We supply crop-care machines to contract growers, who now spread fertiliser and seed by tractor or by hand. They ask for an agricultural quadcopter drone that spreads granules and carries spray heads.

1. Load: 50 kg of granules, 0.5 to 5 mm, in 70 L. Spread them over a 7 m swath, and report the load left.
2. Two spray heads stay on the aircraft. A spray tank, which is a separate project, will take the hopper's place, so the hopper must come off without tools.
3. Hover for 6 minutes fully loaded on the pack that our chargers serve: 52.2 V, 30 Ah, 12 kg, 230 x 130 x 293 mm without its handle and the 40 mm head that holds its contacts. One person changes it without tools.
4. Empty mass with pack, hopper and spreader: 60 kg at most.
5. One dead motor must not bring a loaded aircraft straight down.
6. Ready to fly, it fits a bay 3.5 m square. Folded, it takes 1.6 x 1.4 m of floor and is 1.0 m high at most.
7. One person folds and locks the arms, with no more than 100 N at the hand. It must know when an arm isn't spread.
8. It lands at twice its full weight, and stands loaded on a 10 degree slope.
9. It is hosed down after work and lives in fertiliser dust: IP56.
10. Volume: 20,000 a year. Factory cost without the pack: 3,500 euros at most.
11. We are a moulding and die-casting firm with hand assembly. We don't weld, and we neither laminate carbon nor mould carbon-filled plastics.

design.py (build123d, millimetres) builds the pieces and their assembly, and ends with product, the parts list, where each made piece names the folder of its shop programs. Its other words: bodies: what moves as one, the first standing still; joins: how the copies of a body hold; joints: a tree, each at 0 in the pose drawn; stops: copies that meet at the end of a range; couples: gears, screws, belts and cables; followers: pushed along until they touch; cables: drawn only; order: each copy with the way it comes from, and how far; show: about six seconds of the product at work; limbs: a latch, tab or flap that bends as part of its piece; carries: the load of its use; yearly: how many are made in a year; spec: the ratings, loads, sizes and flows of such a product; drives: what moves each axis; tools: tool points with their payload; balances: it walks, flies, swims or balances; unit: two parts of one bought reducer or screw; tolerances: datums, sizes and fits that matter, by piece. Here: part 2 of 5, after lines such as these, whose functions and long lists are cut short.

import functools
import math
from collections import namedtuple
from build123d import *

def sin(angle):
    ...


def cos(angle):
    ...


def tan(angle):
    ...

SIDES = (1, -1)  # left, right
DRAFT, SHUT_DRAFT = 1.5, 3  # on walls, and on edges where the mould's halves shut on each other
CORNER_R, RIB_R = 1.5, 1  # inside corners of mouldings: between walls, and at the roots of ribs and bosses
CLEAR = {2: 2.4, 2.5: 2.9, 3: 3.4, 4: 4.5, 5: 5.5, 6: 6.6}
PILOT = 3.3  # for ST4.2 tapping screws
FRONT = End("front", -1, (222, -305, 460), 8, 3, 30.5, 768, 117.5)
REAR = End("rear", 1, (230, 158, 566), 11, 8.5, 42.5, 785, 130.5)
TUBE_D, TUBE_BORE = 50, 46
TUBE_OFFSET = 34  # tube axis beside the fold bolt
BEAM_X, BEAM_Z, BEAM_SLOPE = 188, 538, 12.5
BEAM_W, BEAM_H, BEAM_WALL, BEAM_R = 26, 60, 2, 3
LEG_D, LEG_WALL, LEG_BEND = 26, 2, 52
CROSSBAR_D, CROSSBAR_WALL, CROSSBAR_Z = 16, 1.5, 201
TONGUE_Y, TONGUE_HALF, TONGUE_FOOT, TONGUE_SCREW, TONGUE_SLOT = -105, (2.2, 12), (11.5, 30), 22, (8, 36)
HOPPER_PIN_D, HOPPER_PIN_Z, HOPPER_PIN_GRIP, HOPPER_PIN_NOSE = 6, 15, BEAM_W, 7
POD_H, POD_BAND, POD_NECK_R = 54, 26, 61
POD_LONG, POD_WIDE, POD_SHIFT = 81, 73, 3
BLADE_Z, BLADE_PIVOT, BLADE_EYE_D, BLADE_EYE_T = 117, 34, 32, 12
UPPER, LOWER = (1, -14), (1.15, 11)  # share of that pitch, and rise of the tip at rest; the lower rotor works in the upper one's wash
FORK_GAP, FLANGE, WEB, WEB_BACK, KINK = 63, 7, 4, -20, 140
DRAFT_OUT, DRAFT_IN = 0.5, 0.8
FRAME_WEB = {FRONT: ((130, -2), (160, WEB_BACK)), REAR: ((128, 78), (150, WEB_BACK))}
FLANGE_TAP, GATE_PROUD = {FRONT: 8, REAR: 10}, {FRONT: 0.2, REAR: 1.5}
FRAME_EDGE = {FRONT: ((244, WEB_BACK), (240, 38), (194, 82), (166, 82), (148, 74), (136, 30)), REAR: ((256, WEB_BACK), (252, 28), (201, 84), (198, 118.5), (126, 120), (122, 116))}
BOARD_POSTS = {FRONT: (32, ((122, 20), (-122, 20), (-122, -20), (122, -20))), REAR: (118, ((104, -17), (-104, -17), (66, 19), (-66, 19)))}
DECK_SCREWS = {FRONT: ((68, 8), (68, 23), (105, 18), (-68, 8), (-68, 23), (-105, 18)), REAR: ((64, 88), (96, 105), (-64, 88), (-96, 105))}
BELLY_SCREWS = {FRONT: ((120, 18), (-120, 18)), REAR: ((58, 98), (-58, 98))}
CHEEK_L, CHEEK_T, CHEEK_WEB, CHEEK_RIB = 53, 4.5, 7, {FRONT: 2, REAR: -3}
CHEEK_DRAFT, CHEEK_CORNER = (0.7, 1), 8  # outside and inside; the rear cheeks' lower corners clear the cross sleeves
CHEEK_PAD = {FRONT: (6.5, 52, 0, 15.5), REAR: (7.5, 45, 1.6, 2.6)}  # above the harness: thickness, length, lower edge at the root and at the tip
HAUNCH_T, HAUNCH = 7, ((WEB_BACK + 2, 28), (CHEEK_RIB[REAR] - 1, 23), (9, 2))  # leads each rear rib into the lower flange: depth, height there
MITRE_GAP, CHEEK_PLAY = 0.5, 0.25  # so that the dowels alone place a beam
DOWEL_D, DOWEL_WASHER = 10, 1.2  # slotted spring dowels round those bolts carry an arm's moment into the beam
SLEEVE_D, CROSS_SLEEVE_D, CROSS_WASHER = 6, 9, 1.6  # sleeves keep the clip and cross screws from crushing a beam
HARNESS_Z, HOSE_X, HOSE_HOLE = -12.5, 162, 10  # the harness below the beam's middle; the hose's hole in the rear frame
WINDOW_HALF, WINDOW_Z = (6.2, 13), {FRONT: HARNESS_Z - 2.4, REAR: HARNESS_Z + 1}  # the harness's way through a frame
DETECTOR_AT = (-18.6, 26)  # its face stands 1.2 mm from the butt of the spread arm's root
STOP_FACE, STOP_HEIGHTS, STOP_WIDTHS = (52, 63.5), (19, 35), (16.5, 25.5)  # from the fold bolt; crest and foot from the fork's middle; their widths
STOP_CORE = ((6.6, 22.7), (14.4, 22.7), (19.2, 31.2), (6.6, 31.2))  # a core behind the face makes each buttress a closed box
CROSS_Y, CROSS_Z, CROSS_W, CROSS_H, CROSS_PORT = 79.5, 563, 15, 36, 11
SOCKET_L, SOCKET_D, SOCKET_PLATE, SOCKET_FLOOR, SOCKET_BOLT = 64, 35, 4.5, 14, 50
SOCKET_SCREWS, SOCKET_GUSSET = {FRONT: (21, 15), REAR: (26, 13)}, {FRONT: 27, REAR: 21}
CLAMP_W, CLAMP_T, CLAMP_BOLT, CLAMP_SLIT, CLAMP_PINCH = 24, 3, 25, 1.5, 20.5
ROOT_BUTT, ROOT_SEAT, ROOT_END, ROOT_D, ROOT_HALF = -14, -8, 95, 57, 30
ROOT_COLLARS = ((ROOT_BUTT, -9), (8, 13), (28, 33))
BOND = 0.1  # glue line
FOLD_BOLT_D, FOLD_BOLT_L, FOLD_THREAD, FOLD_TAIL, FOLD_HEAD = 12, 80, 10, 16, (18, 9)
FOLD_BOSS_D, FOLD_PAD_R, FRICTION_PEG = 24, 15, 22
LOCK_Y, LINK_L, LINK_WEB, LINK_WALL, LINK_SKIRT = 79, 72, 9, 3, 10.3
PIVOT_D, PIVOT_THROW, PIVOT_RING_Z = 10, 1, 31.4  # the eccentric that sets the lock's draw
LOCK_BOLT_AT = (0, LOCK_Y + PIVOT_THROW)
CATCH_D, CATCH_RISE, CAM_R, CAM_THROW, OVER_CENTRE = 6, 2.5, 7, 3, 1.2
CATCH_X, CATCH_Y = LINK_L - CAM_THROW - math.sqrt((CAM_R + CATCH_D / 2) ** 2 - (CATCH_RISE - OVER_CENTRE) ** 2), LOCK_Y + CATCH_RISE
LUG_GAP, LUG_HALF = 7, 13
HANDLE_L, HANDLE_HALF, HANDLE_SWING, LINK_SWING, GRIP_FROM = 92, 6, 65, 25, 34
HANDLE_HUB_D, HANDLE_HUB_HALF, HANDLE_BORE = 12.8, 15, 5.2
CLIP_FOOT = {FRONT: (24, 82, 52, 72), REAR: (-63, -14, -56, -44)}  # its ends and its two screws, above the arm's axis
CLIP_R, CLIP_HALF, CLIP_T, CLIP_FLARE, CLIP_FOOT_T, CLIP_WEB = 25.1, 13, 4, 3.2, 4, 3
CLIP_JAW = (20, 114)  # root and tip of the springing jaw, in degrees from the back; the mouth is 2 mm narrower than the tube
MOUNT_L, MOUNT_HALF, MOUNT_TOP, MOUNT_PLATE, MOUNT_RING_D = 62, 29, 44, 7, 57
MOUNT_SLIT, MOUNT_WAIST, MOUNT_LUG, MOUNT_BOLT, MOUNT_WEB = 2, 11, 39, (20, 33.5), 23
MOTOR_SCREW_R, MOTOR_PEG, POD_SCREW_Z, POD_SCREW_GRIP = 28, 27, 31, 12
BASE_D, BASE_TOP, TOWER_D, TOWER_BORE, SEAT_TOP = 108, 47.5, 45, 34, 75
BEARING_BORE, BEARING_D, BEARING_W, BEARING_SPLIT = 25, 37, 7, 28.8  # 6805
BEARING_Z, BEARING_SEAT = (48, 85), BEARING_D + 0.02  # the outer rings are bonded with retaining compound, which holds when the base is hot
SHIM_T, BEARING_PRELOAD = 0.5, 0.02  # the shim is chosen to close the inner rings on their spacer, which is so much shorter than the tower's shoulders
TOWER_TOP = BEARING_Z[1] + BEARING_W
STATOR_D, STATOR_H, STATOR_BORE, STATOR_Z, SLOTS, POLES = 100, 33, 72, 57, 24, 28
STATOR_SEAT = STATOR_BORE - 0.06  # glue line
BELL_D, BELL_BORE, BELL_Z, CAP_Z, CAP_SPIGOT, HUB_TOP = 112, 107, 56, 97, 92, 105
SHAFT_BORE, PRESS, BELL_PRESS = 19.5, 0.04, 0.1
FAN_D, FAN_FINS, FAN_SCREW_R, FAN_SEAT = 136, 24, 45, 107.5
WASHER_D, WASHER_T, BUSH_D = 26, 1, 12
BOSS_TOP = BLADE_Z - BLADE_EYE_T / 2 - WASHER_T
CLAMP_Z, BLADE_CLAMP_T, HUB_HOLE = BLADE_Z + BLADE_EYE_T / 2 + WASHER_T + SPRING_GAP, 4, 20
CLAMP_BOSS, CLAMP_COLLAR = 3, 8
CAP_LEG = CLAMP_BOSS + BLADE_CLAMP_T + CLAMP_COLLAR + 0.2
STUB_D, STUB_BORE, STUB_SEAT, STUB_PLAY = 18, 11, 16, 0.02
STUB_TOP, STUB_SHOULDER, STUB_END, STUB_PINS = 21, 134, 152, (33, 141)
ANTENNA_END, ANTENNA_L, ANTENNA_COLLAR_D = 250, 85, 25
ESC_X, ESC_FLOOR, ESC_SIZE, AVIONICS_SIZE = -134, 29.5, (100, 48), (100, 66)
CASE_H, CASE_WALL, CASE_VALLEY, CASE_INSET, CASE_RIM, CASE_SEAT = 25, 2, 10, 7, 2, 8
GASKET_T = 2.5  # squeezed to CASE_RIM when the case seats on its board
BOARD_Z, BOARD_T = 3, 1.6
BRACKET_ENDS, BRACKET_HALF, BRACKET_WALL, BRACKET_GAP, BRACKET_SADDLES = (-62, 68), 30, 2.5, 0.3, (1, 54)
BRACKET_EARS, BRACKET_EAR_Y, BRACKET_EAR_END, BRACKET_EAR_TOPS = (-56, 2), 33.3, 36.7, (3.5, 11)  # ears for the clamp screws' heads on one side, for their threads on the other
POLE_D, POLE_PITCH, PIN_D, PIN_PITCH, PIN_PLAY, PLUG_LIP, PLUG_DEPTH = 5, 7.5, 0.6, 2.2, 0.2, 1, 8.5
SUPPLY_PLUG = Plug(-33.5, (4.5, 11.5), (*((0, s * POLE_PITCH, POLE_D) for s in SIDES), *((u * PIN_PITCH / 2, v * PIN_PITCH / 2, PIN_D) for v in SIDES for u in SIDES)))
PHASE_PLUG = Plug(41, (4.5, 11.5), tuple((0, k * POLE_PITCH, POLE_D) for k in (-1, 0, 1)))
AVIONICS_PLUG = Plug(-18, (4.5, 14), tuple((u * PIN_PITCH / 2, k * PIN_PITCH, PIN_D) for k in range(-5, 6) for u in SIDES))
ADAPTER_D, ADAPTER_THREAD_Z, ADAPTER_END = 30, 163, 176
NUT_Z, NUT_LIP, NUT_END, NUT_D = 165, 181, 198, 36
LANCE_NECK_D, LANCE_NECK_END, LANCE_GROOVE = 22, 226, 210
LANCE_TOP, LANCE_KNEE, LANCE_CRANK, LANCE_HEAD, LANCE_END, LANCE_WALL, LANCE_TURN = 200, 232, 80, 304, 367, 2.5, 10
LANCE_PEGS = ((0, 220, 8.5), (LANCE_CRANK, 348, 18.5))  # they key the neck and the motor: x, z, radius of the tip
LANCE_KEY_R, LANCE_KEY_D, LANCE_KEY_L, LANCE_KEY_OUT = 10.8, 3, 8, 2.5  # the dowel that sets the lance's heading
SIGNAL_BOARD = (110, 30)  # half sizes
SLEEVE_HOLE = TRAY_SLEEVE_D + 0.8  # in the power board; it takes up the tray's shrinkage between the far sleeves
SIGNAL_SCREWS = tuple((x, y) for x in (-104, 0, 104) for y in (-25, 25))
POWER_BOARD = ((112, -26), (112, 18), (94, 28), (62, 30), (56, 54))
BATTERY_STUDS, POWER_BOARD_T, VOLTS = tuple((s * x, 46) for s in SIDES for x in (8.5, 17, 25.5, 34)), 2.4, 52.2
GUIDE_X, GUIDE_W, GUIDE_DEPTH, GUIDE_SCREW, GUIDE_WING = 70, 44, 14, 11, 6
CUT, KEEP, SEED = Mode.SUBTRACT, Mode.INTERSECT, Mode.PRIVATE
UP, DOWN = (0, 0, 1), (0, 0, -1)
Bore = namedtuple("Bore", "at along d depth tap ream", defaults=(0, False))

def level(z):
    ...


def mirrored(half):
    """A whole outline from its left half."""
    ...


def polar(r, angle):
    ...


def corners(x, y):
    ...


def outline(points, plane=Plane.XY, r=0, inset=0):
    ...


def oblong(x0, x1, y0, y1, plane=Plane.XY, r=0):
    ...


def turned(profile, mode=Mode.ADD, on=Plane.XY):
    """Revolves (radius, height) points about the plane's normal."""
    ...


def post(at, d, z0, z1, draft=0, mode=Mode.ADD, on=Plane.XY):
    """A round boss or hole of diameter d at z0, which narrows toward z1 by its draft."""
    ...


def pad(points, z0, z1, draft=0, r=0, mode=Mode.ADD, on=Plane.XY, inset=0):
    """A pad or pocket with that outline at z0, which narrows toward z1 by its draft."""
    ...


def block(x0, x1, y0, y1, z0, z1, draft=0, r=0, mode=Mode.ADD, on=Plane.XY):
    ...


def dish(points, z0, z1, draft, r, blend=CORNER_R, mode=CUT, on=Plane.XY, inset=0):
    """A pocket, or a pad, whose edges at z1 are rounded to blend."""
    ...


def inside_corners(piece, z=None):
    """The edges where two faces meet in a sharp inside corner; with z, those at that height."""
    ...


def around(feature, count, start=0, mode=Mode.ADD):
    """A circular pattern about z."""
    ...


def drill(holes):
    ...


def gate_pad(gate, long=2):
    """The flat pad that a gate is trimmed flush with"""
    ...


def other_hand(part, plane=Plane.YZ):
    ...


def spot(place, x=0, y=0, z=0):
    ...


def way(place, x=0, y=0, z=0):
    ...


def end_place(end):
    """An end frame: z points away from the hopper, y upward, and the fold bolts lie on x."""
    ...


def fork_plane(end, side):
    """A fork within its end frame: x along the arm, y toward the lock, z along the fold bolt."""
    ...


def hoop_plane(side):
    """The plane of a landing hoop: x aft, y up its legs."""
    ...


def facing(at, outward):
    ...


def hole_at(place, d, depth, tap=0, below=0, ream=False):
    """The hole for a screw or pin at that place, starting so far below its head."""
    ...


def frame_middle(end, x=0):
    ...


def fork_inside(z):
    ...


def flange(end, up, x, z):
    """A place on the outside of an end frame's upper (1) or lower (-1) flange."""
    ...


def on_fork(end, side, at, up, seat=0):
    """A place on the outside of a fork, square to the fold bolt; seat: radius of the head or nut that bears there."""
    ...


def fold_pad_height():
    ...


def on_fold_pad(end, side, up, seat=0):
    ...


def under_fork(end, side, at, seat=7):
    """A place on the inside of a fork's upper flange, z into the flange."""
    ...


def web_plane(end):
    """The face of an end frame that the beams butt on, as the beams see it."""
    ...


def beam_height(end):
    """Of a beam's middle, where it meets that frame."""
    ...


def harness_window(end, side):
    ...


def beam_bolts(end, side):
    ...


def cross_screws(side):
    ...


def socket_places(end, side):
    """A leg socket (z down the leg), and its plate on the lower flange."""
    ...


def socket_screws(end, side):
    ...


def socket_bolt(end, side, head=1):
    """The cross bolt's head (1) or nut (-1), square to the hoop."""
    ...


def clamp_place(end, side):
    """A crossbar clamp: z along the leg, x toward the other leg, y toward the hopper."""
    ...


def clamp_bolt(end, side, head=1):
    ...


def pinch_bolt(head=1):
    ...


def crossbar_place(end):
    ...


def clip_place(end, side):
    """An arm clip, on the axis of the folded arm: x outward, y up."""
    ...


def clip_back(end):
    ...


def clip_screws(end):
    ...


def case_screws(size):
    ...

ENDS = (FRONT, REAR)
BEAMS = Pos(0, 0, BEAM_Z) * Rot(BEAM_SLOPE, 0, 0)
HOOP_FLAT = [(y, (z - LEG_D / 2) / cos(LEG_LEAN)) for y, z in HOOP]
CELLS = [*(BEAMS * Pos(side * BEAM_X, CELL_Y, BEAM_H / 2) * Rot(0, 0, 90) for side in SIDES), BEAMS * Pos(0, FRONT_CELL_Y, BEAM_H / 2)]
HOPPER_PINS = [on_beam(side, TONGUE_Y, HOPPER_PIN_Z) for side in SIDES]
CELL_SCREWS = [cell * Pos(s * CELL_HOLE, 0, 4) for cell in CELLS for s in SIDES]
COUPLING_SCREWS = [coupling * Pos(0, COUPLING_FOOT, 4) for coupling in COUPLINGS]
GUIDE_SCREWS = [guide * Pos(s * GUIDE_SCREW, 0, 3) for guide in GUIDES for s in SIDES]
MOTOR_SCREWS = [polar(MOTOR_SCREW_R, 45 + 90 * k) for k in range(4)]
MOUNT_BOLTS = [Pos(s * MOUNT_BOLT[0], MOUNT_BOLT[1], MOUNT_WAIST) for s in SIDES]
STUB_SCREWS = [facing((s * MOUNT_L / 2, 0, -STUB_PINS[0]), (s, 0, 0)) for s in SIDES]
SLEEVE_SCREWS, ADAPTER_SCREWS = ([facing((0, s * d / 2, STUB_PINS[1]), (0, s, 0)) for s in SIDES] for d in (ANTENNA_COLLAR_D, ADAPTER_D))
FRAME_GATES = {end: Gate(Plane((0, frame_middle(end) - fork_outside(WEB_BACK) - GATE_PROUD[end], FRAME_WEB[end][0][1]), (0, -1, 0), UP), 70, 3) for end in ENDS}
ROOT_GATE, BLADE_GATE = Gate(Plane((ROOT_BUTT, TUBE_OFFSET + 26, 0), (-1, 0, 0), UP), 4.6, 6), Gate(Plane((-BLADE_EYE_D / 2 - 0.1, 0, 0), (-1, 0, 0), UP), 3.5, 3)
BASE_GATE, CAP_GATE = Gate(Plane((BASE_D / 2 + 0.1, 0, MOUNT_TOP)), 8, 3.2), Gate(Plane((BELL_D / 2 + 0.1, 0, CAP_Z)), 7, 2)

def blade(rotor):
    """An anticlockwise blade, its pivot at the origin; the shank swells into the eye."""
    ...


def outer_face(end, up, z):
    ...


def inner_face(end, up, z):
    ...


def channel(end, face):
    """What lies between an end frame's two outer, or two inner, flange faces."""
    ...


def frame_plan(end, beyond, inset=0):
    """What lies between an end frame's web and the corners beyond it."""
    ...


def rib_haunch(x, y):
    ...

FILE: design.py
def stop_rib(end, side, up):
    """The buttress on a flange that the arm root's butt is drawn against."""
    fork = fork_plane(end, side)
    across = Plane(fork.origin, (side * cos(end.roll), sin(end.roll), 0), UP)
    near, far = (across.to_local_coords(fork.from_local_coords((ROOT_BUTT, y, 0))) for y in STOP_FACE)
    flank = [(near.X - width, up * height) for width, height in zip(STOP_WIDTHS, STOP_HEIGHTS)]
    with BuildPart() as rib:
        pad([*flank, *((near.X, up * height) for height in STOP_HEIGHTS[::-1])], WEB_BACK + 1, far.Z, 0.8, on=across)
        pad([(near.X - back, up * height) for back, height in STOP_CORE], far.Z, WEB_BACK + 6, 0.6, 1.6, CUT, across)
        split(bisect_by=Plane(Location(fork) * facing((ROOT_BUTT, 0, 0), (cos(DRAFT), 0, up * sin(DRAFT)))), keep=Keep.BOTTOM)
    return rib.part


def fold_pad(end, side, up):
    """Thickens a flange round the fold bolt, and runs back to the die's parting."""
    outward = way(flange(end, up, side * end.hinge[0], 0), z=1)
    face = Plane(on_fork(end, side, (0, 0), up).position, Vector(UP).cross(outward), outward)
    with BuildPart() as boss:
        pad(mirrored([(FOLD_PAD_R + 2, 2 * WEB_BACK), (FOLD_PAD_R, FOLD_PAD_R)]), -0.5, fold_pad_height(), 45, FOLD_PAD_R - 2, on=face)
        split(bisect_by=level(WEB_BACK), keep=Keep.TOP)
    return boss.part


def end_frame_holes(end):
    here, holes = end_place(end).inverse(), []
    (top, posts), tap = BOARD_POSTS[end], FLANGE_TAP[end]
    for side in SIDES:
        holes += [hole_at(on_fold_pad(end, side, 1, 9), FOLD_BOLT_D, FOLD_BOLT_L + 3, ream=True), hole_at(under_fork(end, side, DETECTOR_AT), CLEAR[3], 8, below=-7)]
        holes += [hole_at(on_fork(end, side, at, up, 9), d, 8) for up in SIDES for at, d in ((LOCK_BOLT_AT, 5.2), (polar(FRICTION_PEG, 90 - end.sweep), 4.2))]
        holes += [hole_at(here * at, DOWEL_D, BEAM_W - 2, below=2, ream=True) for at in beam_bolts(end, side)]
        holes += [hole_at(here * at, 4, tap + 1.5, tap, SOCKET_PLATE) for at in socket_screws(end, side)]
    holes += [hole_at(flange(end, up, *at), 4, tap + 1.5, tap) for up, screws in ((1, DECK_SCREWS), (-1, BELLY_SCREWS)) for at in screws[end]]
    return holes + [Bore((x, y + frame_middle(end), top), DOWN, 4, 13, 10) for x, y in posts]

def cheek(end, face, s):
    """One of the two that carry the dowels inside a beam: one edge follows the beam, the other the die's pull."""
    skew, (outside, inside), (thick, length, root, tip) = BEAM_SLOPE + end.tilt, CHEEK_DRAFT, CHEEK_PAD[end]
    y, half, rise = beam_height(end), (BEAM_H / 2 - BEAM_WALL - 1.5) / cos(skew), -end.way * tan(skew)
    with BuildPart() as part:
        loft([oblong(face, face - s * CHEEK_T, y - half, y + half, level(WEB_BACK)),
              oblong(face - s * CHEEK_L * tan(outside), face - s * (CHEEK_T - CHEEK_L * tan(inside)),
                     y - half + CHEEK_L * max(rise, 0) + 1.5, y + half + CHEEK_L * min(rise, 0) - 1.5, level(WEB_BACK - CHEEK_L))])
        if end is REAR:
            chamfer(part.edges().group_by(Axis.Z)[0].sort_by(Axis.Y)[0], CHEEK_CORNER)
        loft([oblong(face - s * 2, face - s * thick, y + root, y + half - 1, level(WEB_BACK)),
              oblong(face - s * 2, face - s * (thick - length * tan(inside)), y + tip, y + half + length * min(rise, 0) - 2.5, level(WEB_BACK - length))])
    return part.part


@functools.cache
def end_frame(end, drilled=True):
    web, (top, posts), middle = FRAME_WEB[end], BOARD_POSTS[end], frame_middle(end)
    y, tip = beam_height(end), end.hinge[0] - 2
    with BuildPart() as room:
        add(channel(end, inner_face))
        add(frame_plan(end, [(tip - WEB, WEB_BACK), (tip - WEB + 1, -40), (300, -40), (300, 150)], WEB), mode=KEEP)
    with BuildPart() as piece:
        add(channel(end, outer_face))
        add(frame_plan(end, FRAME_EDGE[end]), mode=KEEP)
        add(room.part, mode=CUT)
        for side in SIDES:
            x = side * BEAM_X
            block(x - BEAM_W / 2 - 1, x + BEAM_W / 2 + 1, frame_middle(end, x) + 35, y + 34, WEB_BACK, WEB_BACK + WEB, 3)
            for s in SIDES:
                face = x + s * (BEAM_W / 2 - BEAM_WALL - CHEEK_PLAY)
                add(cheek(end, face, s))
                reach = 34 if s == side else 22  # a rib behind each, out to the flanges or to the stop ribs
                block(face, face - s * CHEEK_T, frame_middle(end, face) - reach, frame_middle(end, face) + reach, WEB_BACK + 1, CHEEK_RIB[end], 1)
                if end is REAR:
                    rib_haunch(face + s * (HAUNCH_T / 2 - CHEEK_T), frame_middle(end, face) - reach)
                add(stop_rib(end, side, s))
                add(fold_pad(end, side, s))
            block(x - 9, x + 9, frame_middle(end, x) - 18, frame_middle(end, x) + 18, WEB_BACK + 1, WEB_BACK + CHEEK_WEB, 5)
            pad(corners(*WINDOW_HALF), 0, CHEEK_WEB, -1, 4, CUT, Plane(harness_window(end, side)))
            if end is REAR:
                post((side * HOSE_X, 0), HOSE_HOLE, WEB_BACK, WEB_BACK + WEB, -3, CUT)
        gate_pad(FRAME_GATES[end], WEB)
        for x, z in posts:
            post((x, z + middle), 8, top, web[0][1] + 1, -1)
        if drilled:
            drill(end_frame_holes(end))
    return piece.part


def make_front_frame():
    return end_frame(FRONT)


def make_rear_frame():
    return end_frame(REAR)


def side_beam_holes():
    here = (BEAMS * Pos(BEAM_X, 0)).inverse()
    return [*(hole_at(here * at, DOWEL_D, BEAM_W + 2, ream=True) for end in ENDS for at in beam_bolts(end, 1)),
            *(hole_at(here * at, CROSS_SLEEVE_D + 0.1, BEAM_W + 1) for at in cross_screws(1)),
            *(hole_at(here * clip_place(end, 1) * at, SLEEVE_D + 0.1, BEAM_W + 1, below=CLIP_FOOT_T) for end in ENDS for at in clip_screws(end)),
            *(hole_at(here * at, PILOT, 4, below=4) for at in (*CELL_SCREWS[:2], COUPLING_SCREWS[0])), hole_at(here * CELLS[0], 6, 4),
            hole_at(here * HOPPER_PINS[0], HOPPER_PIN_D + 0.1, BEAM_W + 1)]


def make_side_beam():
    with BuildPart() as piece:
        pad(corners(BEAM_W / 2, BEAM_H / 2), -200, 350, r=BEAM_R, on=Plane.XZ)
        pad(corners(BEAM_W / 2, BEAM_H / 2), -200, 350, r=BEAM_R, mode=CUT, on=Plane.XZ, inset=BEAM_WALL)
        for end in ENDS:
            split(bisect_by=Plane(Pos(0, -end.way * MITRE_GAP) * Location(web_plane(end))), keep=Keep.BOTTOM)
        with BuildSketch(level(BEAM_H / 2)), Locations((0, TONGUE_Y)):
            SlotOverall(TONGUE_SLOT[1], TONGUE_SLOT[0], rotation=90)
        extrude(amount=-BEAM_WALL, mode=CUT)
        drill(side_beam_holes())
    return piece.part


def cross_tube_holes():
    here = Pos(0, CROSS_Y, CROSS_Z).inverse()
    return [*(hole_at(here * at, 6, 19, 15, BEAM_W) for side in SIDES for at in cross_screws(side)), *(hole_at(here * at, PILOT, 4, below=3) for at in GUIDE_SCREWS)]


def cross_tube_section():
    with BuildSketch(Plane.YZ) as section:
        RectangleRounded(CROSS_W, CROSS_H, 2)
        RectangleRounded(CROSS_W - 5, 2 * CROSS_PORT - 10, 2, mode=CUT)
        with GridLocations(0, 2 * CROSS_PORT, 1, 2):
            Circle(2.5, mode=CUT)  # screw ports for M6
    return section.sketch


def make_cross_tube():
    with BuildPart() as piece:
        extrude(cross_tube_section(), BEAM_X - BEAM_W / 2, both=True)
        drill(cross_tube_holes())
    return piece.part


def make_battery_guide():
    """Its wings run in a T-slot of the battery"""
    half, low = GUIDE_W / 2, -CROSS_H / 2
    shape = mirrored([(half, low), (half, CROSS_H / 2 - 10), (half - 5, CROSS_H / 2)])
    with BuildPart() as piece:
        pad(shape, GUIDE_DEPTH, 0, 1, 5)
        pad(mirrored([(half + GUIDE_WING, low + 6), (half + GUIDE_WING, 1), (half - 1, 6)]), GUIDE_DEPTH, GUIDE_DEPTH - 3, 1)
        dish(shape, GUIDE_DEPTH, 3, 1, 5, inset=3)
        for s in SIDES:
            post((s * GUIDE_SCREW, 0), CLEAR[4], 0, 3, -1, CUT)
    return piece.part


def socket_plate(end):
    place, plate = socket_places(end, 1)
    return Plane(place.inverse() * plate)


def leg_socket_holes(end, side):
    here = socket_places(end, side)[0].inverse()
    return [Bore((0, 0, SOCKET_L), DOWN, LEG_D + 0.25, SOCKET_L - SOCKET_FLOOR), hole_at(here * socket_bolt(end, side), CLEAR[5], SOCKET_D),
            *(hole_at(here * at, CLEAR[4], SOCKET_PLATE + 1) for at in socket_screws(end, side))]


@functools.cache
def leg_socket(end, side, drilled=True):
    plate = socket_plate(end)
    long, wide = SOCKET_SCREWS[end][0] + 7, SOCKET_D / 2 + 4.5
    under = Plane((0, 0, SOCKET_PLATE / plate.z_dir.Z), plate.x_dir, plate.z_dir)
    with BuildPart() as casting:
        post((0, 0), SOCKET_D + 40 * tan(1), -20, SOCKET_L, 1)
        loft([oblong(-SOCKET_GUSSET[end], SOCKET_GUSSET[end], -2.6, 2.6, level(-3)), oblong(-15, 15, -1.7, 1.7, level(SOCKET_L - 4 if end is FRONT else SOCKET_BOLT - 3))])  # gussets
        split(bisect_by=plate, keep=Keep.TOP)
        loft([outline(corners(long, wide), plate, 7), outline(corners(long, wide), under, 7, 0.08)], ruled=True)
        post((0, 0), LEG_D - 0.8, SOCKET_L, -20, 1.1, CUT)
    with BuildPart() as piece:
        add(casting.part if side > 0 else other_hand(casting.part, Plane.XZ))
        if drilled:
            drill(leg_socket_holes(end, side))
    return piece.part


def make_front_left_socket():
    return leg_socket(FRONT, 1)


def make_front_right_socket():
    return leg_socket(FRONT, -1)


def make_rear_left_socket():
    return leg_socket(REAR, 1)


def make_rear_right_socket():
    return leg_socket(REAR, -1)


def hoop_path():
    """The hoop's corners in its plane; both ends stand on the floors of their sockets."""
    first, last = (hoop_plane(1).to_local_coords(spot(socket_places(end, 1)[0], z=SOCKET_FLOOR)) for end in ENDS)
    return [Vector(first.X, first.Y), *map(Vector, HOOP_FLAT[1:-1]), Vector(last.X, last.Y)]


def landing_hoop_holes():
    return [hole_at(Location(hoop_plane(1)).inverse() * socket_bolt(end, 1), 6, SOCKET_D) for end in ENDS]


def make_landing_hoop():
    points = hoop_path()
    with BuildPart() as piece:
        with BuildLine() as path:
            FilletPolyline(*points, radius=LEG_BEND)
        with BuildSketch(Plane(points[0], z_dir=points[1] - points[0])):
            Circle(LEG_D / 2)
            Circle(LEG_D / 2 - LEG_WALL, mode=CUT)
        sweep(path=path.wire())
        drill(landing_hoop_holes())
    return piece.part


def crossbar_half(end):
    return spot(clamp_place(end, 1), CLAMP_BOLT).X + 7


def crossbar_holes(end):
    return [hole_at(crossbar_place(end).inverse() * clamp_bolt(end, side), CLEAR[5], CROSSBAR_D + 1, below=CLAMP_T) for side in SIDES]


def crossbar(end):
    with BuildPart() as piece:
        with BuildSketch(Plane.YZ):
            Circle(CROSSBAR_D / 2)
            Circle(CROSSBAR_D / 2 - CROSSBAR_WALL, mode=CUT)
        extrude(amount=crossbar_half(end), both=True)
        drill(crossbar_holes(end))
    return piece.part


def make_front_crossbar():
    return crossbar(FRONT)


def make_rear_crossbar():
    return crossbar(REAR)


def crossbar_clamp_holes():
    return [Bore((CLAMP_BOLT, CROSSBAR_D / 2 + CLAMP_T, 0), (0, -1, 0), CLEAR[5], CROSSBAR_D + 2 * CLAMP_T + 1), hole_at(pinch_bolt(), CLEAR[4], 11)]


def make_crossbar_clamp(drilled=True):
    """A slit collar for the leg, with a fork for the crossbar."""
    with BuildPart() as piece:
        for z in (CLAMP_W / 2, -CLAMP_W / 2):
            post((0, 0), LEG_D + 2 * CLAMP_T, 0, z, 1)
            for s in SIDES:
                block(6, CLAMP_BOLT + 9, s * CROSSBAR_D / 2, s * (CROSSBAR_D / 2 + CLAMP_T), 0, z, 0.6)
                block(s * 0.2, s * (CLAMP_SLIT / 2 + 4), 10, CLAMP_PINCH + 5, 0, z / 2, 0.6)
            post((0, 0), LEG_D, 0, z, -0.8, CUT)
            block(-CLAMP_SLIT / 2, CLAMP_SLIT / 2, 0, 30, 0, z, -0.6, mode=CUT)
        if drilled:
            drill(crossbar_clamp_holes())
    return piece.part


def arm_clip_holes(end):
    return [hole_at(at, CLEAR[4], CLIP_FOOT_T + 1) for at in clip_screws(end)]


def on_clip(end, r, angle):
    """A point of a clip, so many degrees from its back toward the springing jaw. The mouth faces the way that the arm comes."""
    return polar(r, 180 + end.roll - end.way * angle)


def arm_clip(end, drilled=True):
    """A ribbed C that snaps round the folded arm."""
    back, (low, high, *_), toward, (root, tip) = clip_back(end), CLIP_FOOT[end], -end.way, CLIP_JAW
    flare, lean, outer = CLIP_HALF * tan(CLIP_FLARE), CLIP_HALF * tan(1), CLIP_R + CLIP_T
    spine = [(back + 2, 36 * toward), (back + 2, 14 * toward), (back + 14, -14 * toward)]
    ribs = [Vector(on_clip(end, CLIP_R + 2.5, angle)) - Vector(at) for at, angle in zip(spine, (-55, -20, root - 4))]
    web_edge = [Vector(at) + rib.normalized() * setback for at, rib, setback in zip(spine[1:], ribs[1:], (4.5, 1))]
    with BuildPart() as piece:
        band = [(outer, 0), (outer - lean, CLIP_HALF), (CLIP_R + flare, CLIP_HALF), (CLIP_R, 0)]
        revolve(outline(band, Plane(Rot(0, 0, end.roll + 90 * toward) * Location(Plane.XZ))), Axis((0, 0, 0), (0, 0, toward)), 90 + tip)
        block(back, back + CLIP_FOOT_T, min(low, 10) if toward > 0 else low, high if toward > 0 else max(high, -10), 0, CLIP_HALF, 0.6)
        for at, rib in zip(spine, ribs):
            block(0, rib.length, -1.2, 1.2, 0, CLIP_HALF - 1, 1, on=Plane((*at, 0), rib, UP))
        fillet(inside_corners(piece) - inside_corners(piece, CLIP_HALF - 1), CORNER_R)
        pad([*spine[:2], *((at.X, at.Y) for at in web_edge), *(on_clip(end, CLIP_R + 3, a) for a in range(root - 4, -55, -14))], 0, CLIP_WEB / 2, 2)
        fillet(inside_corners(piece, CLIP_WEB / 2), RIB_R)
        for angle, jaw in ((-90, toward), (tip, -toward)):  # lead-in lips
            block(-1, 12, -1.6, 1.6, 0, CLIP_HALF - 0.5, 1, 1, on=Plane((*on_clip(end, CLIP_R + 2.1, angle), 0), (*polar(1, end.roll + jaw * 22), 0), UP))
        mirror(about=Plane.XY)
        if drilled:
            drill(arm_clip_holes(end))
    return piece.part


def make_front_arm_clip():
    return arm_clip(FRONT)


def make_rear_arm_clip():
    return arm_clip(REAR)


# ---------------------------------------------------------------- Arm fold and lock

def arm_root_holes():
    return [Bore((0, 0, ROOT_HALF), DOWN, FOLD_BOLT_D, 2 * ROOT_HALF + 2, ream=True), Bore((CATCH_X, CATCH_Y, LUG_HALF), DOWN, CATCH_D, 2 * LUG_HALF + 2, ream=True)]


def root_axis():
    return Plane((0, TUBE_OFFSET, 0), (0, 1, 0), (1, 0, 0))


def lug_gap():
    """The gap between the catch lugs, which opens toward the arm."""
    floor = TUBE_OFFSET + ROOT_D / 2
    with BuildPart() as gap:
        loft([oblong(floor + 0.6, LOCK_Y + 12, -LUG_GAP + 0.5, LUG_GAP - 0.5, Plane.YZ.offset(CATCH_X - 19)), oblong(floor + 0.05, LOCK_Y + 12, -LUG_GAP - 1, LUG_GAP + 1, Plane.YZ.offset(ROOT_END + 1))])
    return gap.part


@functools.cache
def arm_root(machined=True):
    rest = LOCK_Y + LINK_WEB + LUG_GAP * tan(DRAFT)  # the shut link lies on the lugs
    with BuildPart() as piece:
        post((0, 0), ROOT_D, ROOT_BUTT + 2, ROOT_END, on=root_axis())
        for s in SIDES:
            for x0, x1 in ROOT_COLLARS:
                block(x0, x1, TUBE_OFFSET - ROOT_HALF, TUBE_OFFSET + ROOT_HALF, 0, s * ROOT_HALF, DRAFT, 1.5)
            post((0, 0), FOLD_BOSS_D, 0, s * ROOT_HALF, 1)
            block(ROOT_BUTT + 3, ROOT_COLLARS[2][1] - 3, TUBE_OFFSET - ROOT_HALF, 9, 0, s * ROOT_HALF, DRAFT)
            block(ROOT_BUTT + 3, ROOT_COLLARS[1][1] - 3, TUBE_OFFSET + 19.5, TUBE_OFFSET + 26.5, 0, s * ROOT_HALF, DRAFT)  # backs the stop face
            pad([(0, -7), (44, 7), (0, 7)], 0, s * 2, 3)  # gusset behind the boss
            pad([(CATCH_X - 14, 56), (CATCH_X + 6.5, 56), (CATCH_X + 5.8, rest), (CATCH_X - 6, rest)], 0, s * LUG_HALF, DRAFT, 4)
        gate_pad(ROOT_GATE)
        add(lug_gap(), mode=CUT)
        if machined:
            r = TUBE_D / 2 + BOND
            turned([(0, ROOT_BUTT), (r - 3, ROOT_BUTT), (r - 3, ROOT_SEAT), (r, ROOT_SEAT), (r, ROOT_END - 0.8), (r + 0.8, ROOT_END), (0, ROOT_END)], CUT, root_axis())
            drill(arm_root_holes())
    return piece.part


def make_arm_root():
    return arm_root()


def make_friction_plate():
    """Its wedge takes up the draft of the fork"""
    thick = FORK_GAP / 2 - ROOT_HALF
    with BuildPart() as piece:
        pad(mirrored([(15, -14), (16, 32)]), 0, 3, 3, 6)
        split(bisect_by=Plane((0, 0, thick), z_dir=(0, -sin(DRAFT_IN), cos(DRAFT_IN))), keep=Keep.BOTTOM)
        post((0, 0), FOLD_BOLT_D + 0.2, 0, 3, -2, CUT)
        post((0, FRICTION_PEG), 4.1, thick, thick + 3, 1)
    return piece.part


def link_plan(inset=0, past=0):
    half = [(-11 - past, 30.6 - inset), (12 - inset / 5, 30.6 - inset), (48 - inset / 5, 19 - inset), (LINK_L + 8 + past, 19 - inset)]
    return [*half, *((x, -y) for x, y in reversed(half))]


def link_room():
    with BuildPart() as room:
        pad(link_plan(LINK_WALL, 3), -LINK_SKIRT, LINK_WEB, 2.4)
    return room.part


def lock_link_holes():
    return [Bore((0, 31, 0), (0, -1, 0), PIVOT_D + 0.1, 63), Bore((LINK_L, 19, 0), (0, -1, 0), 5, 39, ream=True)]


def make_lock_link(drilled=True):
    stop = LINK_L + (LINK_WEB * cos(HANDLE_SWING) - 5) / sin(HANDLE_SWING)  # the open handle meets the web's end
    with BuildPart() as piece:
        pad(link_plan(), -LINK_SKIRT, LINK_WEB + LINK_WALL, 1.2)
        add(link_room(), mode=CUT)
        pad([(stop, LINK_WEB), (stop - 0.3, LINK_WEB + 4), (LINK_L + 9, LINK_WEB + 4), (LINK_L + 9, 2)], -25, 25, mode=CUT, on=Plane.XZ)
        if drilled:
            drill(lock_link_holes())
    return piece.part


def eccentric_half(end):
    return fork_inside(fork_plane(end, 1).from_local_coords((0, LOCK_Y, 0)).Z - PIVOT_D / 2)


def lock_eccentric_holes(end):
    half = eccentric_half(end)
    return [*(Bore((0, PIVOT_THROW, s * half), (0, 0, -s), 5.2, 33) for s in SIDES), Bore((0, -PIVOT_D / 2, 0), (0, 1, 0), 3, 4.5)]


def lock_eccentric(end):
    """The link's pivot. With the arm folded, a pin in its cross hole turns it until the handle shuts with 90 N; the lock bolt then clamps it."""
    r, half = PIVOT_D / 2, eccentric_half(end)
    with BuildPart() as piece:
        turned([(0, -half), (r - 0.3, -half), (r, 0.3 - half), (r, half - 0.3), (r - 0.3, half), (0, half)])
        drill(lock_eccentric_holes(end))
    return piece.part


def make_front_lock_eccentric():
    return lock_eccentric(FRONT)


def make_rear_lock_eccentric():
    return lock_eccentric(REAR)


def lock_handle_section():
    """Its cam passes over centre on the catch pin, a finger hooks behind the pin, a heel stops on the root, and a barb keeps the sleeve on."""
    heel, hook = TUBE_OFFSET + ROOT_D / 2 - LOCK_Y, CATCH_RISE - CATCH_D / 2 - 0.3
    with BuildSketch() as section:
        Polygon((-2, 5), (-8, hook), (-14.5, hook - 0.3), (-14.5, -4.5), (-4, -8.2), (12, -8), (13.5, heel), (18.5, heel), (20, -5), (GRIP_FROM - 2, -2), (HANDLE_L, -2), (HANDLE_L, 3.4),
                (HANDLE_L - 8, 4.6), (HANDLE_L - 9, 4), (GRIP_FROM - 2, 4), (20, 5), align=None)
        Circle(HANDLE_HUB_D / 2 + 1.6)
        with Locations((-CAM_THROW, OVER_CENTRE)):
            Circle(CAM_R)
        fillet([section.vertices().sort_by_distance(at)[0] for at in ((-9.7, hook, 0), (12, -8, 0), (20, -5, 0))], 0.8)
    return section.sketch


def make_lock_handle():
    with BuildPart() as piece:
        extrude(lock_handle_section(), HANDLE_HALF, both=True)
        post((0, 0), HANDLE_HUB_D, -HANDLE_HUB_HALF, HANDLE_HUB_HALF)
        post((0, 0), HANDLE_BORE, -HANDLE_HUB_HALF, HANDLE_HUB_HALF, mode=CUT)
    return piece.part


def make_handle_sleeve():
    length = HANDLE_L - GRIP_FROM
    with BuildPart() as piece:
        block(-11, 11, -6.5, 6.5, 0, length + 3, 1, 5)
        fillet(piece.edges().group_by(Axis.Z)[-1], 2)
        block(-HANDLE_HALF, HANDLE_HALF, -3, 3, 0, length, 0.3, mode=CUT)
        pad([(2, length - 9.8), (3.6, length - 8.2), (2.6, length - 1), (2, length - 1)], 0.5 - HANDLE_HALF, HANDLE_HALF - 0.5, mode=CUT, on=Plane.YZ)  # for the barb
    return piece.part


# ---------------------------------------------------------------- Pods, motors and rotors

def motor_mount_section(bore=TUBE_D):
    """A clamp between two motor plates; the web under it takes the stub."""
    with BuildSketch(Plane.YZ) as section:
        RectangleRounded(2 * MOUNT_HALF, 2 * MOUNT_TOP, 2)
        Rectangle(2 * MOUNT_HALF, 2 * MOUNT_WAIST, mode=CUT)
        RectangleRounded(2 * MOUNT_HALF - 12, 2 * (MOUNT_TOP - MOUNT_PLATE), 1, mode=CUT)
        Circle(MOUNT_RING_D / 2)
        RectangleRounded(MOUNT_LUG, 2 * MOUNT_WAIST, 1, align=(Align.MIN, Align.CENTER))
        Rectangle(MOUNT_WEB, MOUNT_TOP, align=(Align.CENTER, Align.MAX))
        Circle(bore / 2, mode=CUT)
    return section.sketch


def motor_mount_holes():
    holes = [Bore((0, 0, -MOUNT_TOP), UP, STUB_SEAT, MOUNT_TOP - STUB_TOP, ream=True)]
    for s, bolt, pin in zip(SIDES, MOUNT_BOLTS, STUB_SCREWS):
        holes += [Bore((*at, s * MOUNT_TOP), (0, 0, -s), 4, MOUNT_PLATE + 3, MOUNT_PLATE + 1.5) for at in MOTOR_SCREWS]
        holes += [Bore((x, 0, s * MOUNT_TOP), (0, 0, -s), 4.2, 3.5) for x in (MOTOR_PEG, -MOTOR_PEG)]
        holes += [Bore((0, s * MOUNT_HALF, z), (0, -s, 0), 3, 9, 7.5) for z in (POD_SCREW_Z, -POD_SCREW_Z)]
        holes += [hole_at(bolt, CLEAR[5], MOUNT_WAIST), hole_at(bolt, 5, MOUNT_WAIST + 3.5, MOUNT_WAIST + 2, MOUNT_WAIST)]
        holes += [hole_at(pin, CLEAR[4], 13), hole_at(pin, 4, 13.5, 12, 13)]
    return holes


def make_motor_mount():
    with BuildPart() as piece:
        extrude(motor_mount_section(), MOUNT_L / 2, both=True)
        post((0, 0), TUBE_D + 1.6, -MOUNT_L / 2, 1 - MOUNT_L / 2, 45, CUT, Plane.YZ)
        drill(motor_mount_holes())
        block(-MOUNT_L / 2, MOUNT_L / 2, 0, MOUNT_LUG, -MOUNT_SLIT / 2, MOUNT_SLIT / 2, mode=CUT)
    return piece.part


def sector(radii, angle, middle, z0, z1, flare=0):
    """A curved window about z, which widens toward z1 by its flare."""
    start = Plane(Rot(0, 0, middle - angle / 2) * Location(Plane.XZ))
    with BuildPart() as window:
        revolve(oblong(*radii, z0, z1, start), Axis.Z, angle)
        if flare:
            draft(window.faces().sort_by(Axis.Z)[1:-1], level(z0), -flare)
    add(window.part, mode=CUT)


@functools.cache
def make_motor_base():
    seat, bore, tower, stator = BEARING_SEAT / 2, TOWER_BORE / 2, TOWER_D / 2, STATOR_SEAT / 2
    low, high = BEARING_Z[0] + BEARING_W, BEARING_Z[1]
    with BuildPart() as piece:
        turned([(seat + 0.5, MOUNT_TOP), (BASE_D / 2, MOUNT_TOP), (BASE_D / 2 - 0.2, BASE_TOP), (stator + 2.3, BASE_TOP), (stator + 2, STATOR_Z), (stator, STATOR_Z),
                (stator, SEAT_TOP - 0.5), (stator - 0.5, SEAT_TOP), (stator - 2.7, SEAT_TOP), (stator - 3.6, BASE_TOP), (tower + 0.4, BASE_TOP), (tower - 0.8, TOWER_TOP),
                (seat + 0.5, TOWER_TOP), (seat, TOWER_TOP - 0.5), (seat, high), (bore, high), (bore, low), (seat, low), (seat, MOUNT_TOP + 0.5)])
        gate_pad(BASE_GATE)
        around(block(41, 50, -11, 11, MOUNT_TOP, BASE_TOP, -5, 3, SEED), 8, mode=CUT)  # air inlets; the phase leads pass through one
        for at in MOTOR_SCREWS:
            post(at, CLEAR[4], MOUNT_TOP, BASE_TOP, -3, CUT)
        for s in SIDES:
            post((s * MOTOR_PEG, 0), 4.1, MOUNT_TOP, MOUNT_TOP - 2.5, 3)
    return piece.part


def motor_cap_holes():
    return [*(Bore((s * BLADE_PIVOT, 0, BOSS_TOP), DOWN, 8, 18, 16) for s in SIDES), *(Bore((0, s * FAN_SCREW_R, CAP_Z + 5), DOWN, 2, 7, 6) for s in SIDES)]

@functools.cache
def make_motor_cap(drilled=True):
    bore, rim, spigot = (BEARING_BORE - PRESS) / 2, BELL_D / 2, (BELL_BORE + BELL_PRESS) / 2
    with BuildPart() as piece:
        turned([(rim - 6, CAP_SPIGOT), (spigot - 0.4, CAP_SPIGOT), (spigot, CAP_SPIGOT + 0.4), (spigot, CAP_Z), (rim, CAP_Z), (rim - 0.2, CAP_Z + 4), (rim - 5.8, CAP_Z + 4), (rim - 6.3, CAP_Z)])
        turned([(bore, TOWER_TOP + 0.3), (bore + 0.3, TOWER_TOP), (14.2, TOWER_TOP), (14.3, TOWER_TOP + 2), (16.7, TOWER_TOP + 2), (17, CAP_Z), (16.6, HUB_TOP), (bore, HUB_TOP)])
        gate_pad(CAP_GATE)
        for s in SIDES:
            block(s * 15, s * (rim - 4), -6, 6, CAP_Z, CAP_Z + 5, 4)
            block(-3.5, 3.5, s * 15, s * (rim - 4), CAP_Z, CAP_Z + 5, 4)
            block(s * 13.5, s * BLADE_PIVOT, -7.5, 7.5, CAP_Z, CAP_Z + 7.5, 4)
            post((s * BLADE_PIVOT, 0), 19, CAP_Z, BOSS_TOP, 2)
        if drilled:
            drill(motor_cap_holes())
    return piece.part


def motor_shaft_profile():
    """The outside, from the tip to the head; the groove is DIN 471's."""
    r, tip, clip = BEARING_BORE / 2 + 0.005, MOUNT_TOP + 0.5, BEARING_Z[0] - SHIM_T
    return [(r - 0.5, tip), (r, tip + 0.5), (r, clip - 1.3), (11.95, clip - 1.3), (11.95, clip), (r, clip), (r, HUB_TOP), (r + 2, HUB_TOP), (r + 2, HUB_TOP + 2)]


def make_motor_shaft():
    outside = motor_shaft_profile()
    with BuildPart() as piece:
        turned([*outside, (SHAFT_BORE / 2, outside[-1][1]), (SHAFT_BORE / 2, outside[0][1])])
    return piece.part


def make_motor_cover():
    """The bell's lid; its fins pump the cooling air out at the rim."""
    r = FAN_D / 2
    with BuildPart() as piece:
        turned([(18, CAP_Z + 10), (r, CAP_Z + 6), (r - 0.04, CAP_Z + 8), (18.1, CAP_Z + 12)])
        around(block(BELL_D / 2 + 0.6, r - 1, -0.7, 0.7, CAP_Z + 7.5, CAP_Z + 0.5, 1, mode=SEED), FAN_FINS, 180 / FAN_FINS)
        for s in SIDES:
            post((0, s * FAN_SCREW_R), 6, CAP_Z + 9, CAP_Z + 5, 2)
            post((0, s * FAN_SCREW_R), 6, CAP_Z + 9, FAN_SEAT, 2)
            post((0, s * FAN_SCREW_R), CLEAR[2], FAN_SEAT, CAP_Z + 5, -1, CUT)
            post((s * BLADE_PIVOT, 0), 19.4, BOSS_TOP, CAP_Z + 6, -1, CUT)
    return piece.part


def blade_clamp_holes():
    return [Bore((0, 0, BLADE_CLAMP_T + CLAMP_BOSS), DOWN, HUB_HOLE, 17, ream=True), *(Bore((s * BLADE_PIVOT, 0, BLADE_CLAMP_T), DOWN, 8.2, 6) for s in SIDES)]


def make_blade_clamp(drilled=True):
    with BuildPart() as piece:
        pad(mirrored([(0, -21), (BLADE_PIVOT + 14, -12), (BLADE_PIVOT + 14, 12), (0, 21)]), 0, BLADE_CLAMP_T, 5, 13)
        post((0, 0), 36, BLADE_CLAMP_T, BLADE_CLAMP_T + CLAMP_BOSS, 30)
        post((0, 0), 33.3, 0, -CLAMP_COLLAR, 5)  # the folded blades stop on this collar
        if drilled:
            drill(blade_clamp_holes())
    return piece.part


def hub_cap_band():
    """The band across the cap that its two legs stand in."""
    with BuildPart() as band:
        block(-60, 60, -4, 4, 0, -CAP_LEG - 3, 0.6)
    return band.part


def make_hub_cap():
    """Two barbed legs snap under the blade clamp"""
    r = HUB_HOLE / 2 - 0.1
    with BuildPart() as piece:
        turned([(r - 2, 0), (r, 0), (r, -CAP_LEG), (r + 0.6, -CAP_LEG), (r - 0.4, -CAP_LEG - 3), (r - 1.3, -CAP_LEG - 3)])
        add(hub_cap_band(), mode=KEEP)
        turned([(0, 4), (17, 3), (20.5, 2), (21, 1), (21, 0), (r - 2, 0), (r - 2.1, 1.5), (0, 2)])
    return piece.part


def make_blade_washer():
    with BuildPart() as piece:
        post((0, 0), WASHER_D, 0, WASHER_T)
        post((0, 0), BUSH_D + 0.25, 0, WASHER_T, mode=CUT)
    return piece.part


def make_upper_blade_ccw():
    return blade(UPPER)


def make_upper_blade_cw():
    return other_hand(blade(UPPER), Plane.XZ)


def make_lower_blade_ccw():
    return blade(LOWER)


def make_lower_blade_cw():
    return other_hand(blade(LOWER), Plane.XZ)


def pod_openings():
    """What the barrel leaves free for the motors and the controllers' bracket."""
    with BuildPart() as free:
        block(-150, -30, -BRACKET_HALF - 1.5, BRACKET_HALF + 1.5, 0, ESC_FLOOR + 1, SHUT_DRAFT)
        post((0, 0), BASE_D + 1, -60, 60, on=Plane.XZ)
    return free.part


def make_pod_cover():
    """Half of the foam barrel: x along the arm, y along the rotor axis."""
    rows = ((-POD_H, 0, POD_NECK_R + 0.5, POD_NECK_R), (-POD_BAND, POD_SHIFT, POD_LONG, POD_WIDE), (POD_BAND, POD_SHIFT, POD_LONG, POD_WIDE), (POD_H, 0, POD_NECK_R + 0.5, POD_NECK_R))
    seat = MOUNT_HALF + POD_SCREW_GRIP
    with BuildPart() as piece:
        for y, x, long, wide in rows:
            with BuildSketch(Plane.XZ.offset(y)):
                with Locations((x, 0)):
                    Ellipse(long, wide)
        loft(ruled=True)
        block(-100, 100, -POD_H + 0.1, POD_H - 0.1, 0, 80, 1, mode=KEEP)
        add(pod_openings(), mode=CUT)
        for s in SIDES:
            block(-13, 13, s * (MOUNT_WAIST + 3), s * (POD_SCREW_Z + 9), MOUNT_HALF, 57, -2, 4)  # pads that bear on the mount
            post((0, s * POD_SCREW_Z), 5, MOUNT_HALF, seat, -1, CUT)
            post((0, s * POD_SCREW_Z), 11, seat, 80, -2, CUT)
    return piece.part


def motor_stub_profile():
    """The outside, from the mount downward: a spigot at each end."""
    t, r = (STUB_SEAT - STUB_PLAY) / 2, STUB_D / 2
    return [(t - 0.5, STUB_TOP), (t, STUB_TOP + 0.5), (t, MOUNT_TOP), (r, MOUNT_TOP), (r, STUB_SHOULDER), (t, STUB_SHOULDER), (t, STUB_END - 0.5), (t - 0.5, STUB_END)]


def motor_stub_holes():
    """The points of two screws pin each spigot."""
    return [Bore((STUB_SEAT / 2, 0, STUB_PINS[0]), (-1, 0, 0), 4.1, STUB_SEAT), Bore((0, STUB_SEAT / 2, STUB_PINS[1]), (0, -1, 0), 3.1, STUB_SEAT)]


def make_motor_stub():
    """Stands still inside the lower motor's shaft, and carries the antenna or the lance. Its top end keys the mount to the arm tube"""
    with BuildPart() as piece:
        turned([*motor_stub_profile(), (STUB_BORE / 2, STUB_END), (STUB_BORE / 2, STUB_TOP)])
        drill(motor_stub_holes())
    return piece.part


def antenna_sleeve_holes():
    return [Bore((0, 0, STUB_SHOULDER), UP, STUB_SEAT, STUB_END + 1 - STUB_SHOULDER), *(hole_at(at, 2.3, 6) for at in SLEEVE_SCREWS)]


def make_antenna_sleeve(drilled=True):
    top = STUB_SHOULDER
    with BuildPart() as piece:
        turned([(7.4, top), (13, top), (13, top + 1.2), (10.6, top + 18), (9.3, top + 32), (6.8, ANTENNA_END - 3), (4.5, ANTENNA_END), (0, ANTENNA_END), (0, ANTENNA_END - 3), (4, ANTENNA_END - 3), (7.2, top + 17)])
        if drilled:
            drill(antenna_sleeve_holes())
    return piece.part


# ---------------------------------------------------------------- Speed controllers

def board_bosses(size, on, depth):
    """Four bosses that a board and its case are screwed to; their holes are blind, to keep water out."""
    for at in case_screws(size):
        post(at, 6.5, 0, BOARD_Z, DRAFT, on=on)
        post(at, 6.5, -1, -depth, DRAFT, on=on)


def plug_window(plug, z0, z1, more=0, on=Plane.XY):
    pad([(plug.x + x, y) for x, y in corners(*plug.half)], z0, z1, -1, 3, CUT, on, -more)


def bracket_length():
    """What lies between the bracket's leaning ends."""
    with BuildPart() as between:
        block(*BRACKET_ENDS, -2 * BRACKET_HALF, 2 * BRACKET_HALF, 0, ESC_FLOOR + 1, SHUT_DRAFT)
    return between.part


def bracket_openings():
    """The room between the three saddles, the tube's seat, and five vents through both sides."""
    with BuildPart() as free:
        post((0, 0), TUBE_D, BRACKET_ENDS[0] - 1, BRACKET_ENDS[1], on=Plane.YZ)
        for k in range(5):
            pad([(10 + 9 * k, 0), (15 + 9 * k, 0), (14.5 + 9 * k, 11), (10.5 + 9 * k, 11)], -40, 40, on=Plane.XZ)
        for x0, x1 in zip((BRACKET_ENDS[0], *BRACKET_SADDLES), (*BRACKET_SADDLES, BRACKET_ENDS[1] + 5)):
            bay = Plane(((x0 + BRACKET_WALL + x1) / 2, 0, 0))
            dish(corners(x1 - bay.origin.X, BRACKET_HALF - BRACKET_WALL), 0, ESC_FLOOR - BRACKET_WALL, DRAFT, 2.2, BRACKET_WALL / 2, Mode.ADD, bay)
        add(bracket_length(), mode=KEEP)
    return free.part


def make_esc_bracket():
    """Half of the box that four screws clamp round the arm tube; each half is the floor of one speed controller."""
    with BuildPart() as piece:
        block(*BRACKET_ENDS, -BRACKET_HALF, BRACKET_HALF, BRACKET_GAP, ESC_FLOOR, DRAFT)
        chamfer(piece.edges().group_by(Axis.Z)[-1].filter_by(Axis.X), 2)
        add(bracket_length(), mode=KEEP)
        add(bracket_openings(), mode=CUT)
        board_bosses(ESC_SIZE, level(ESC_FLOOR), 8)
        fillet(inside_corners(piece, ESC_FLOOR - BRACKET_WALL), RIB_R)
        for at in case_screws(ESC_SIZE):
            post(at, 2.4, ESC_FLOOR + BOARD_Z, ESC_FLOOR - 6, mode=CUT)
        for x in BRACKET_EARS:
            for s, top, d in zip(SIDES, BRACKET_EAR_TOPS, (3.2, 2.3)):
                block(x - 3.5, x + 3.5, s * (BRACKET_HALF - 2), s * BRACKET_EAR_END, BRACKET_GAP, top, DRAFT, 1.5)
                post((x, s * BRACKET_EAR_Y), d, BRACKET_GAP, top, mode=CUT)
        for plug in (SUPPLY_PLUG, PHASE_PLUG):
            plug_window(plug, ESC_FLOOR, ESC_FLOOR - BRACKET_WALL)
    return piece.part


def case_holes(size):
    light = [Bore((-size[0] / 2, y, 7.5), (1, 0, 0), 5, 4) for y in (-7, 0, 7)]
    return [*(Bore((*at, CASE_SEAT), DOWN, CLEAR[3], CASE_SEAT - BOARD_Z) for at in case_screws(size)), *(light if size == ESC_SIZE else [])]


def corner_recesses(size, r, floor):
    for x, y in case_screws(size):
        block(x - math.copysign(r, x), x + math.copysign(15, x), y - math.copysign(r, y), y + math.copysign(15, y), floor, CASE_H + 1, -2, 2, CUT)


@functools.cache
def finned_case(size, drilled=True):
    """Its finned valley comes down over the hot chips; the capacitors stand under the high part."""
    x, y, wall, valley = size[0] / 2, size[1] / 2, CASE_WALL, (-4, 36)
    notch = lambda more: [(valley[0] - more, CASE_VALLEY - more), (valley[1] + more, CASE_VALLEY - more), (valley[1] + more + 0.8, CASE_H + 1), (valley[0] - more - 0.8, CASE_H + 1)]
    with BuildPart() as room:
        pad(corners(x, y), CASE_RIM, CASE_H - wall, 2, 5, inset=wall)
        pad(notch(wall), -y, y, mode=CUT, on=Plane.XZ)
        corner_recesses(size, 5.2, BOARD_Z + BOARD_T)
    with BuildPart() as piece:
        pad(corners(x, y), CASE_RIM, CASE_H, DRAFT, 5)
        chamfer(piece.edges().group_by(Axis.Z)[-1], 1)
        pad(notch(0), -y, y, mode=CUT, on=Plane.XZ)
        for k in range(1, 7):
            fin = valley[0] - 1.3 + k * (valley[1] - valley[0] + 2.6) / 7
            block(fin - 1.3, fin + 1.3, 0.6 - y, y - 0.6, CASE_VALLEY, CASE_H, 2.5)
        corner_recesses(size, 3.2, CASE_SEAT)
        add(room.part, mode=CUT)
        if drilled:
            drill(case_holes(size))
    return piece.part


def make_esc_case():
    return finned_case(ESC_SIZE)


def make_avionics_case():
    return finned_case(AVIONICS_SIZE)


def gasket_outlines(size):
    """Half sizes and corner radius, outside and inside."""
    return [(size[0] / 2 + more, size[1] / 2 + more, 5 + more) for more in (1, -3)]


def gasket(size):
    with BuildPart() as piece:
        for (x, y, r), mode in zip(gasket_outlines(size), (Mode.ADD, CUT)):
            pad(corners(x, y), 0, GASKET_T, r=r, mode=mode)
    return piece.part


def make_esc_gasket():
    return gasket(ESC_SIZE)


def make_avionics_gasket():
    return gasket(AVIONICS_SIZE)


def make_esc_lens():
    with BuildPart() as piece:
        block(-10, 10, -13, 13, 0, 10, 5, 4)
        chamfer(piece.edges().group_by(Axis.Z)[-1], 1)
        dish(corners(8, 11), 0, 8, 5, 2, RIB_R)
    return piece.part


def bare_board(shape, holes, d, thick=BOARD_T):
    with BuildPart() as piece:
        pad(shape, 0, thick)
        for at in holes:
            post(at, d, 0, thick, mode=CUT)
    return piece.part


def cased_board(size):
    x, y = size[0] / 2 - 3.2, size[1] / 2 - 3.2
    return mirrored([(x - 1.5, -y), (x, 1.5 - y), (x, y - 1.5), (x - 1.5, y)])


def plugged_board(size, plugs):
    with BuildPart() as piece:
        add(bare_board(cased_board(size), case_screws(size), 3.2))
        for plug in plugs:
            for x, y, d in plug.pins:
                post((plug.x + x, y), d + PIN_PLAY, 0, BOARD_T, mode=CUT)
    return piece.part


def make_esc_board():
    return plugged_board(ESC_SIZE, (SUPPLY_PLUG, PHASE_PLUG))


def make_avionics_board():
    return plugged_board(AVIONICS_SIZE, [AVIONICS_PLUG])


def make_signal_board():
    return bare_board(corners(*SIGNAL_BOARD), SIGNAL_SCREWS, 3.2)


def make_power_board():
    return bare_board(mirrored(POWER_BOARD), BOARD_POSTS[REAR][1], SLEEVE_HOLE, POWER_BOARD_T)


# ---------------------------------------------------------------- Spray lances

def lance_adapter_profile():
    """The outside: a grip, a relief, and M30 x 1.5 for the union nut."""
    r = ADAPTER_D / 2
    return [(r - 0.5, STUB_SHOULDER), (r, STUB_SHOULDER + 0.5), (r, ADAPTER_THREAD_Z - 3), (r - 1.2, ADAPTER_THREAD_Z - 3), (r - 1.2, ADAPTER_THREAD_Z), (r, ADAPTER_THREAD_Z),
            (r, ADAPTER_END - 1.2), (r - 1.2, ADAPTER_END)]


def lance_adapter_holes():
    return [Bore((LANCE_KEY_R, 0, ADAPTER_END), DOWN, LANCE_KEY_D, LANCE_KEY_L - LANCE_KEY_OUT, ream=True), *(hole_at(at, 3, 9.5, 8) for at in ADAPTER_SCREWS)]


def make_lance_adapter():
    with BuildPart() as piece:
        turned([*lance_adapter_profile(), (STUB_SEAT / 2, ADAPTER_END), (STUB_SEAT / 2, STUB_SHOULDER)])
        drill(lance_adapter_holes())
    return piece.part


def lance_nut_holes():
    return [Bore((0, 0, NUT_Z), UP, ADAPTER_D, 14, 11.5)]


def make_lance_nut(drilled=True):
    r, neck = NUT_D / 2, LANCE_NECK_D / 2
    with BuildPart() as piece:
        turned([(14.2, NUT_Z), (r, NUT_Z), (r - 0.8, NUT_END - 4), (r - 2, NUT_END), (14.4, NUT_END), (14, NUT_LIP + 3), (neck + 0.4, NUT_LIP + 3), (neck + 0.3, NUT_LIP), (14, NUT_LIP)])
        around(block(r - 2, r + 1.5, -1.6, 1.6, NUT_Z, NUT_END - 6, 1, mode=SEED), 12)
        if drilled:
            drill(lance_nut_holes())
    return piece.part


def lance_neck_profile():
    r = LANCE_NECK_D / 2
    return [(r + 2.5, ADAPTER_END), (r + 2.5, NUT_LIP), (r, NUT_LIP), (r, LANCE_GROOVE), (r - 1.5, LANCE_GROOVE), (r - 1.5, LANCE_GROOVE + 4), (r, LANCE_GROOVE + 4),
            (r, LANCE_NECK_END - 0.5), (r - 0.5, LANCE_NECK_END)]


def lance_neck_holes():
    """For the shells' pegs, and for the dowel of the left and of the right arm."""
    return [Bore((0, LANCE_NECK_D / 2, LANCE_PEGS[0][1]), (0, -1, 0), 3.1, LANCE_NECK_D + 1),
            *(Bore((*polar(LANCE_KEY_R, angle), ADAPTER_END), UP, LANCE_KEY_D + 0.1, LANCE_KEY_OUT + 0.3) for angle in (LANCE_TURN, 180 - LANCE_TURN))]


def make_lance_neck():
    with BuildPart() as piece:
        turned([*lance_neck_profile(), (7.5, LANCE_NECK_END), (7.5, ADAPTER_END)])
        drill(lance_neck_holes())
    return piece.part
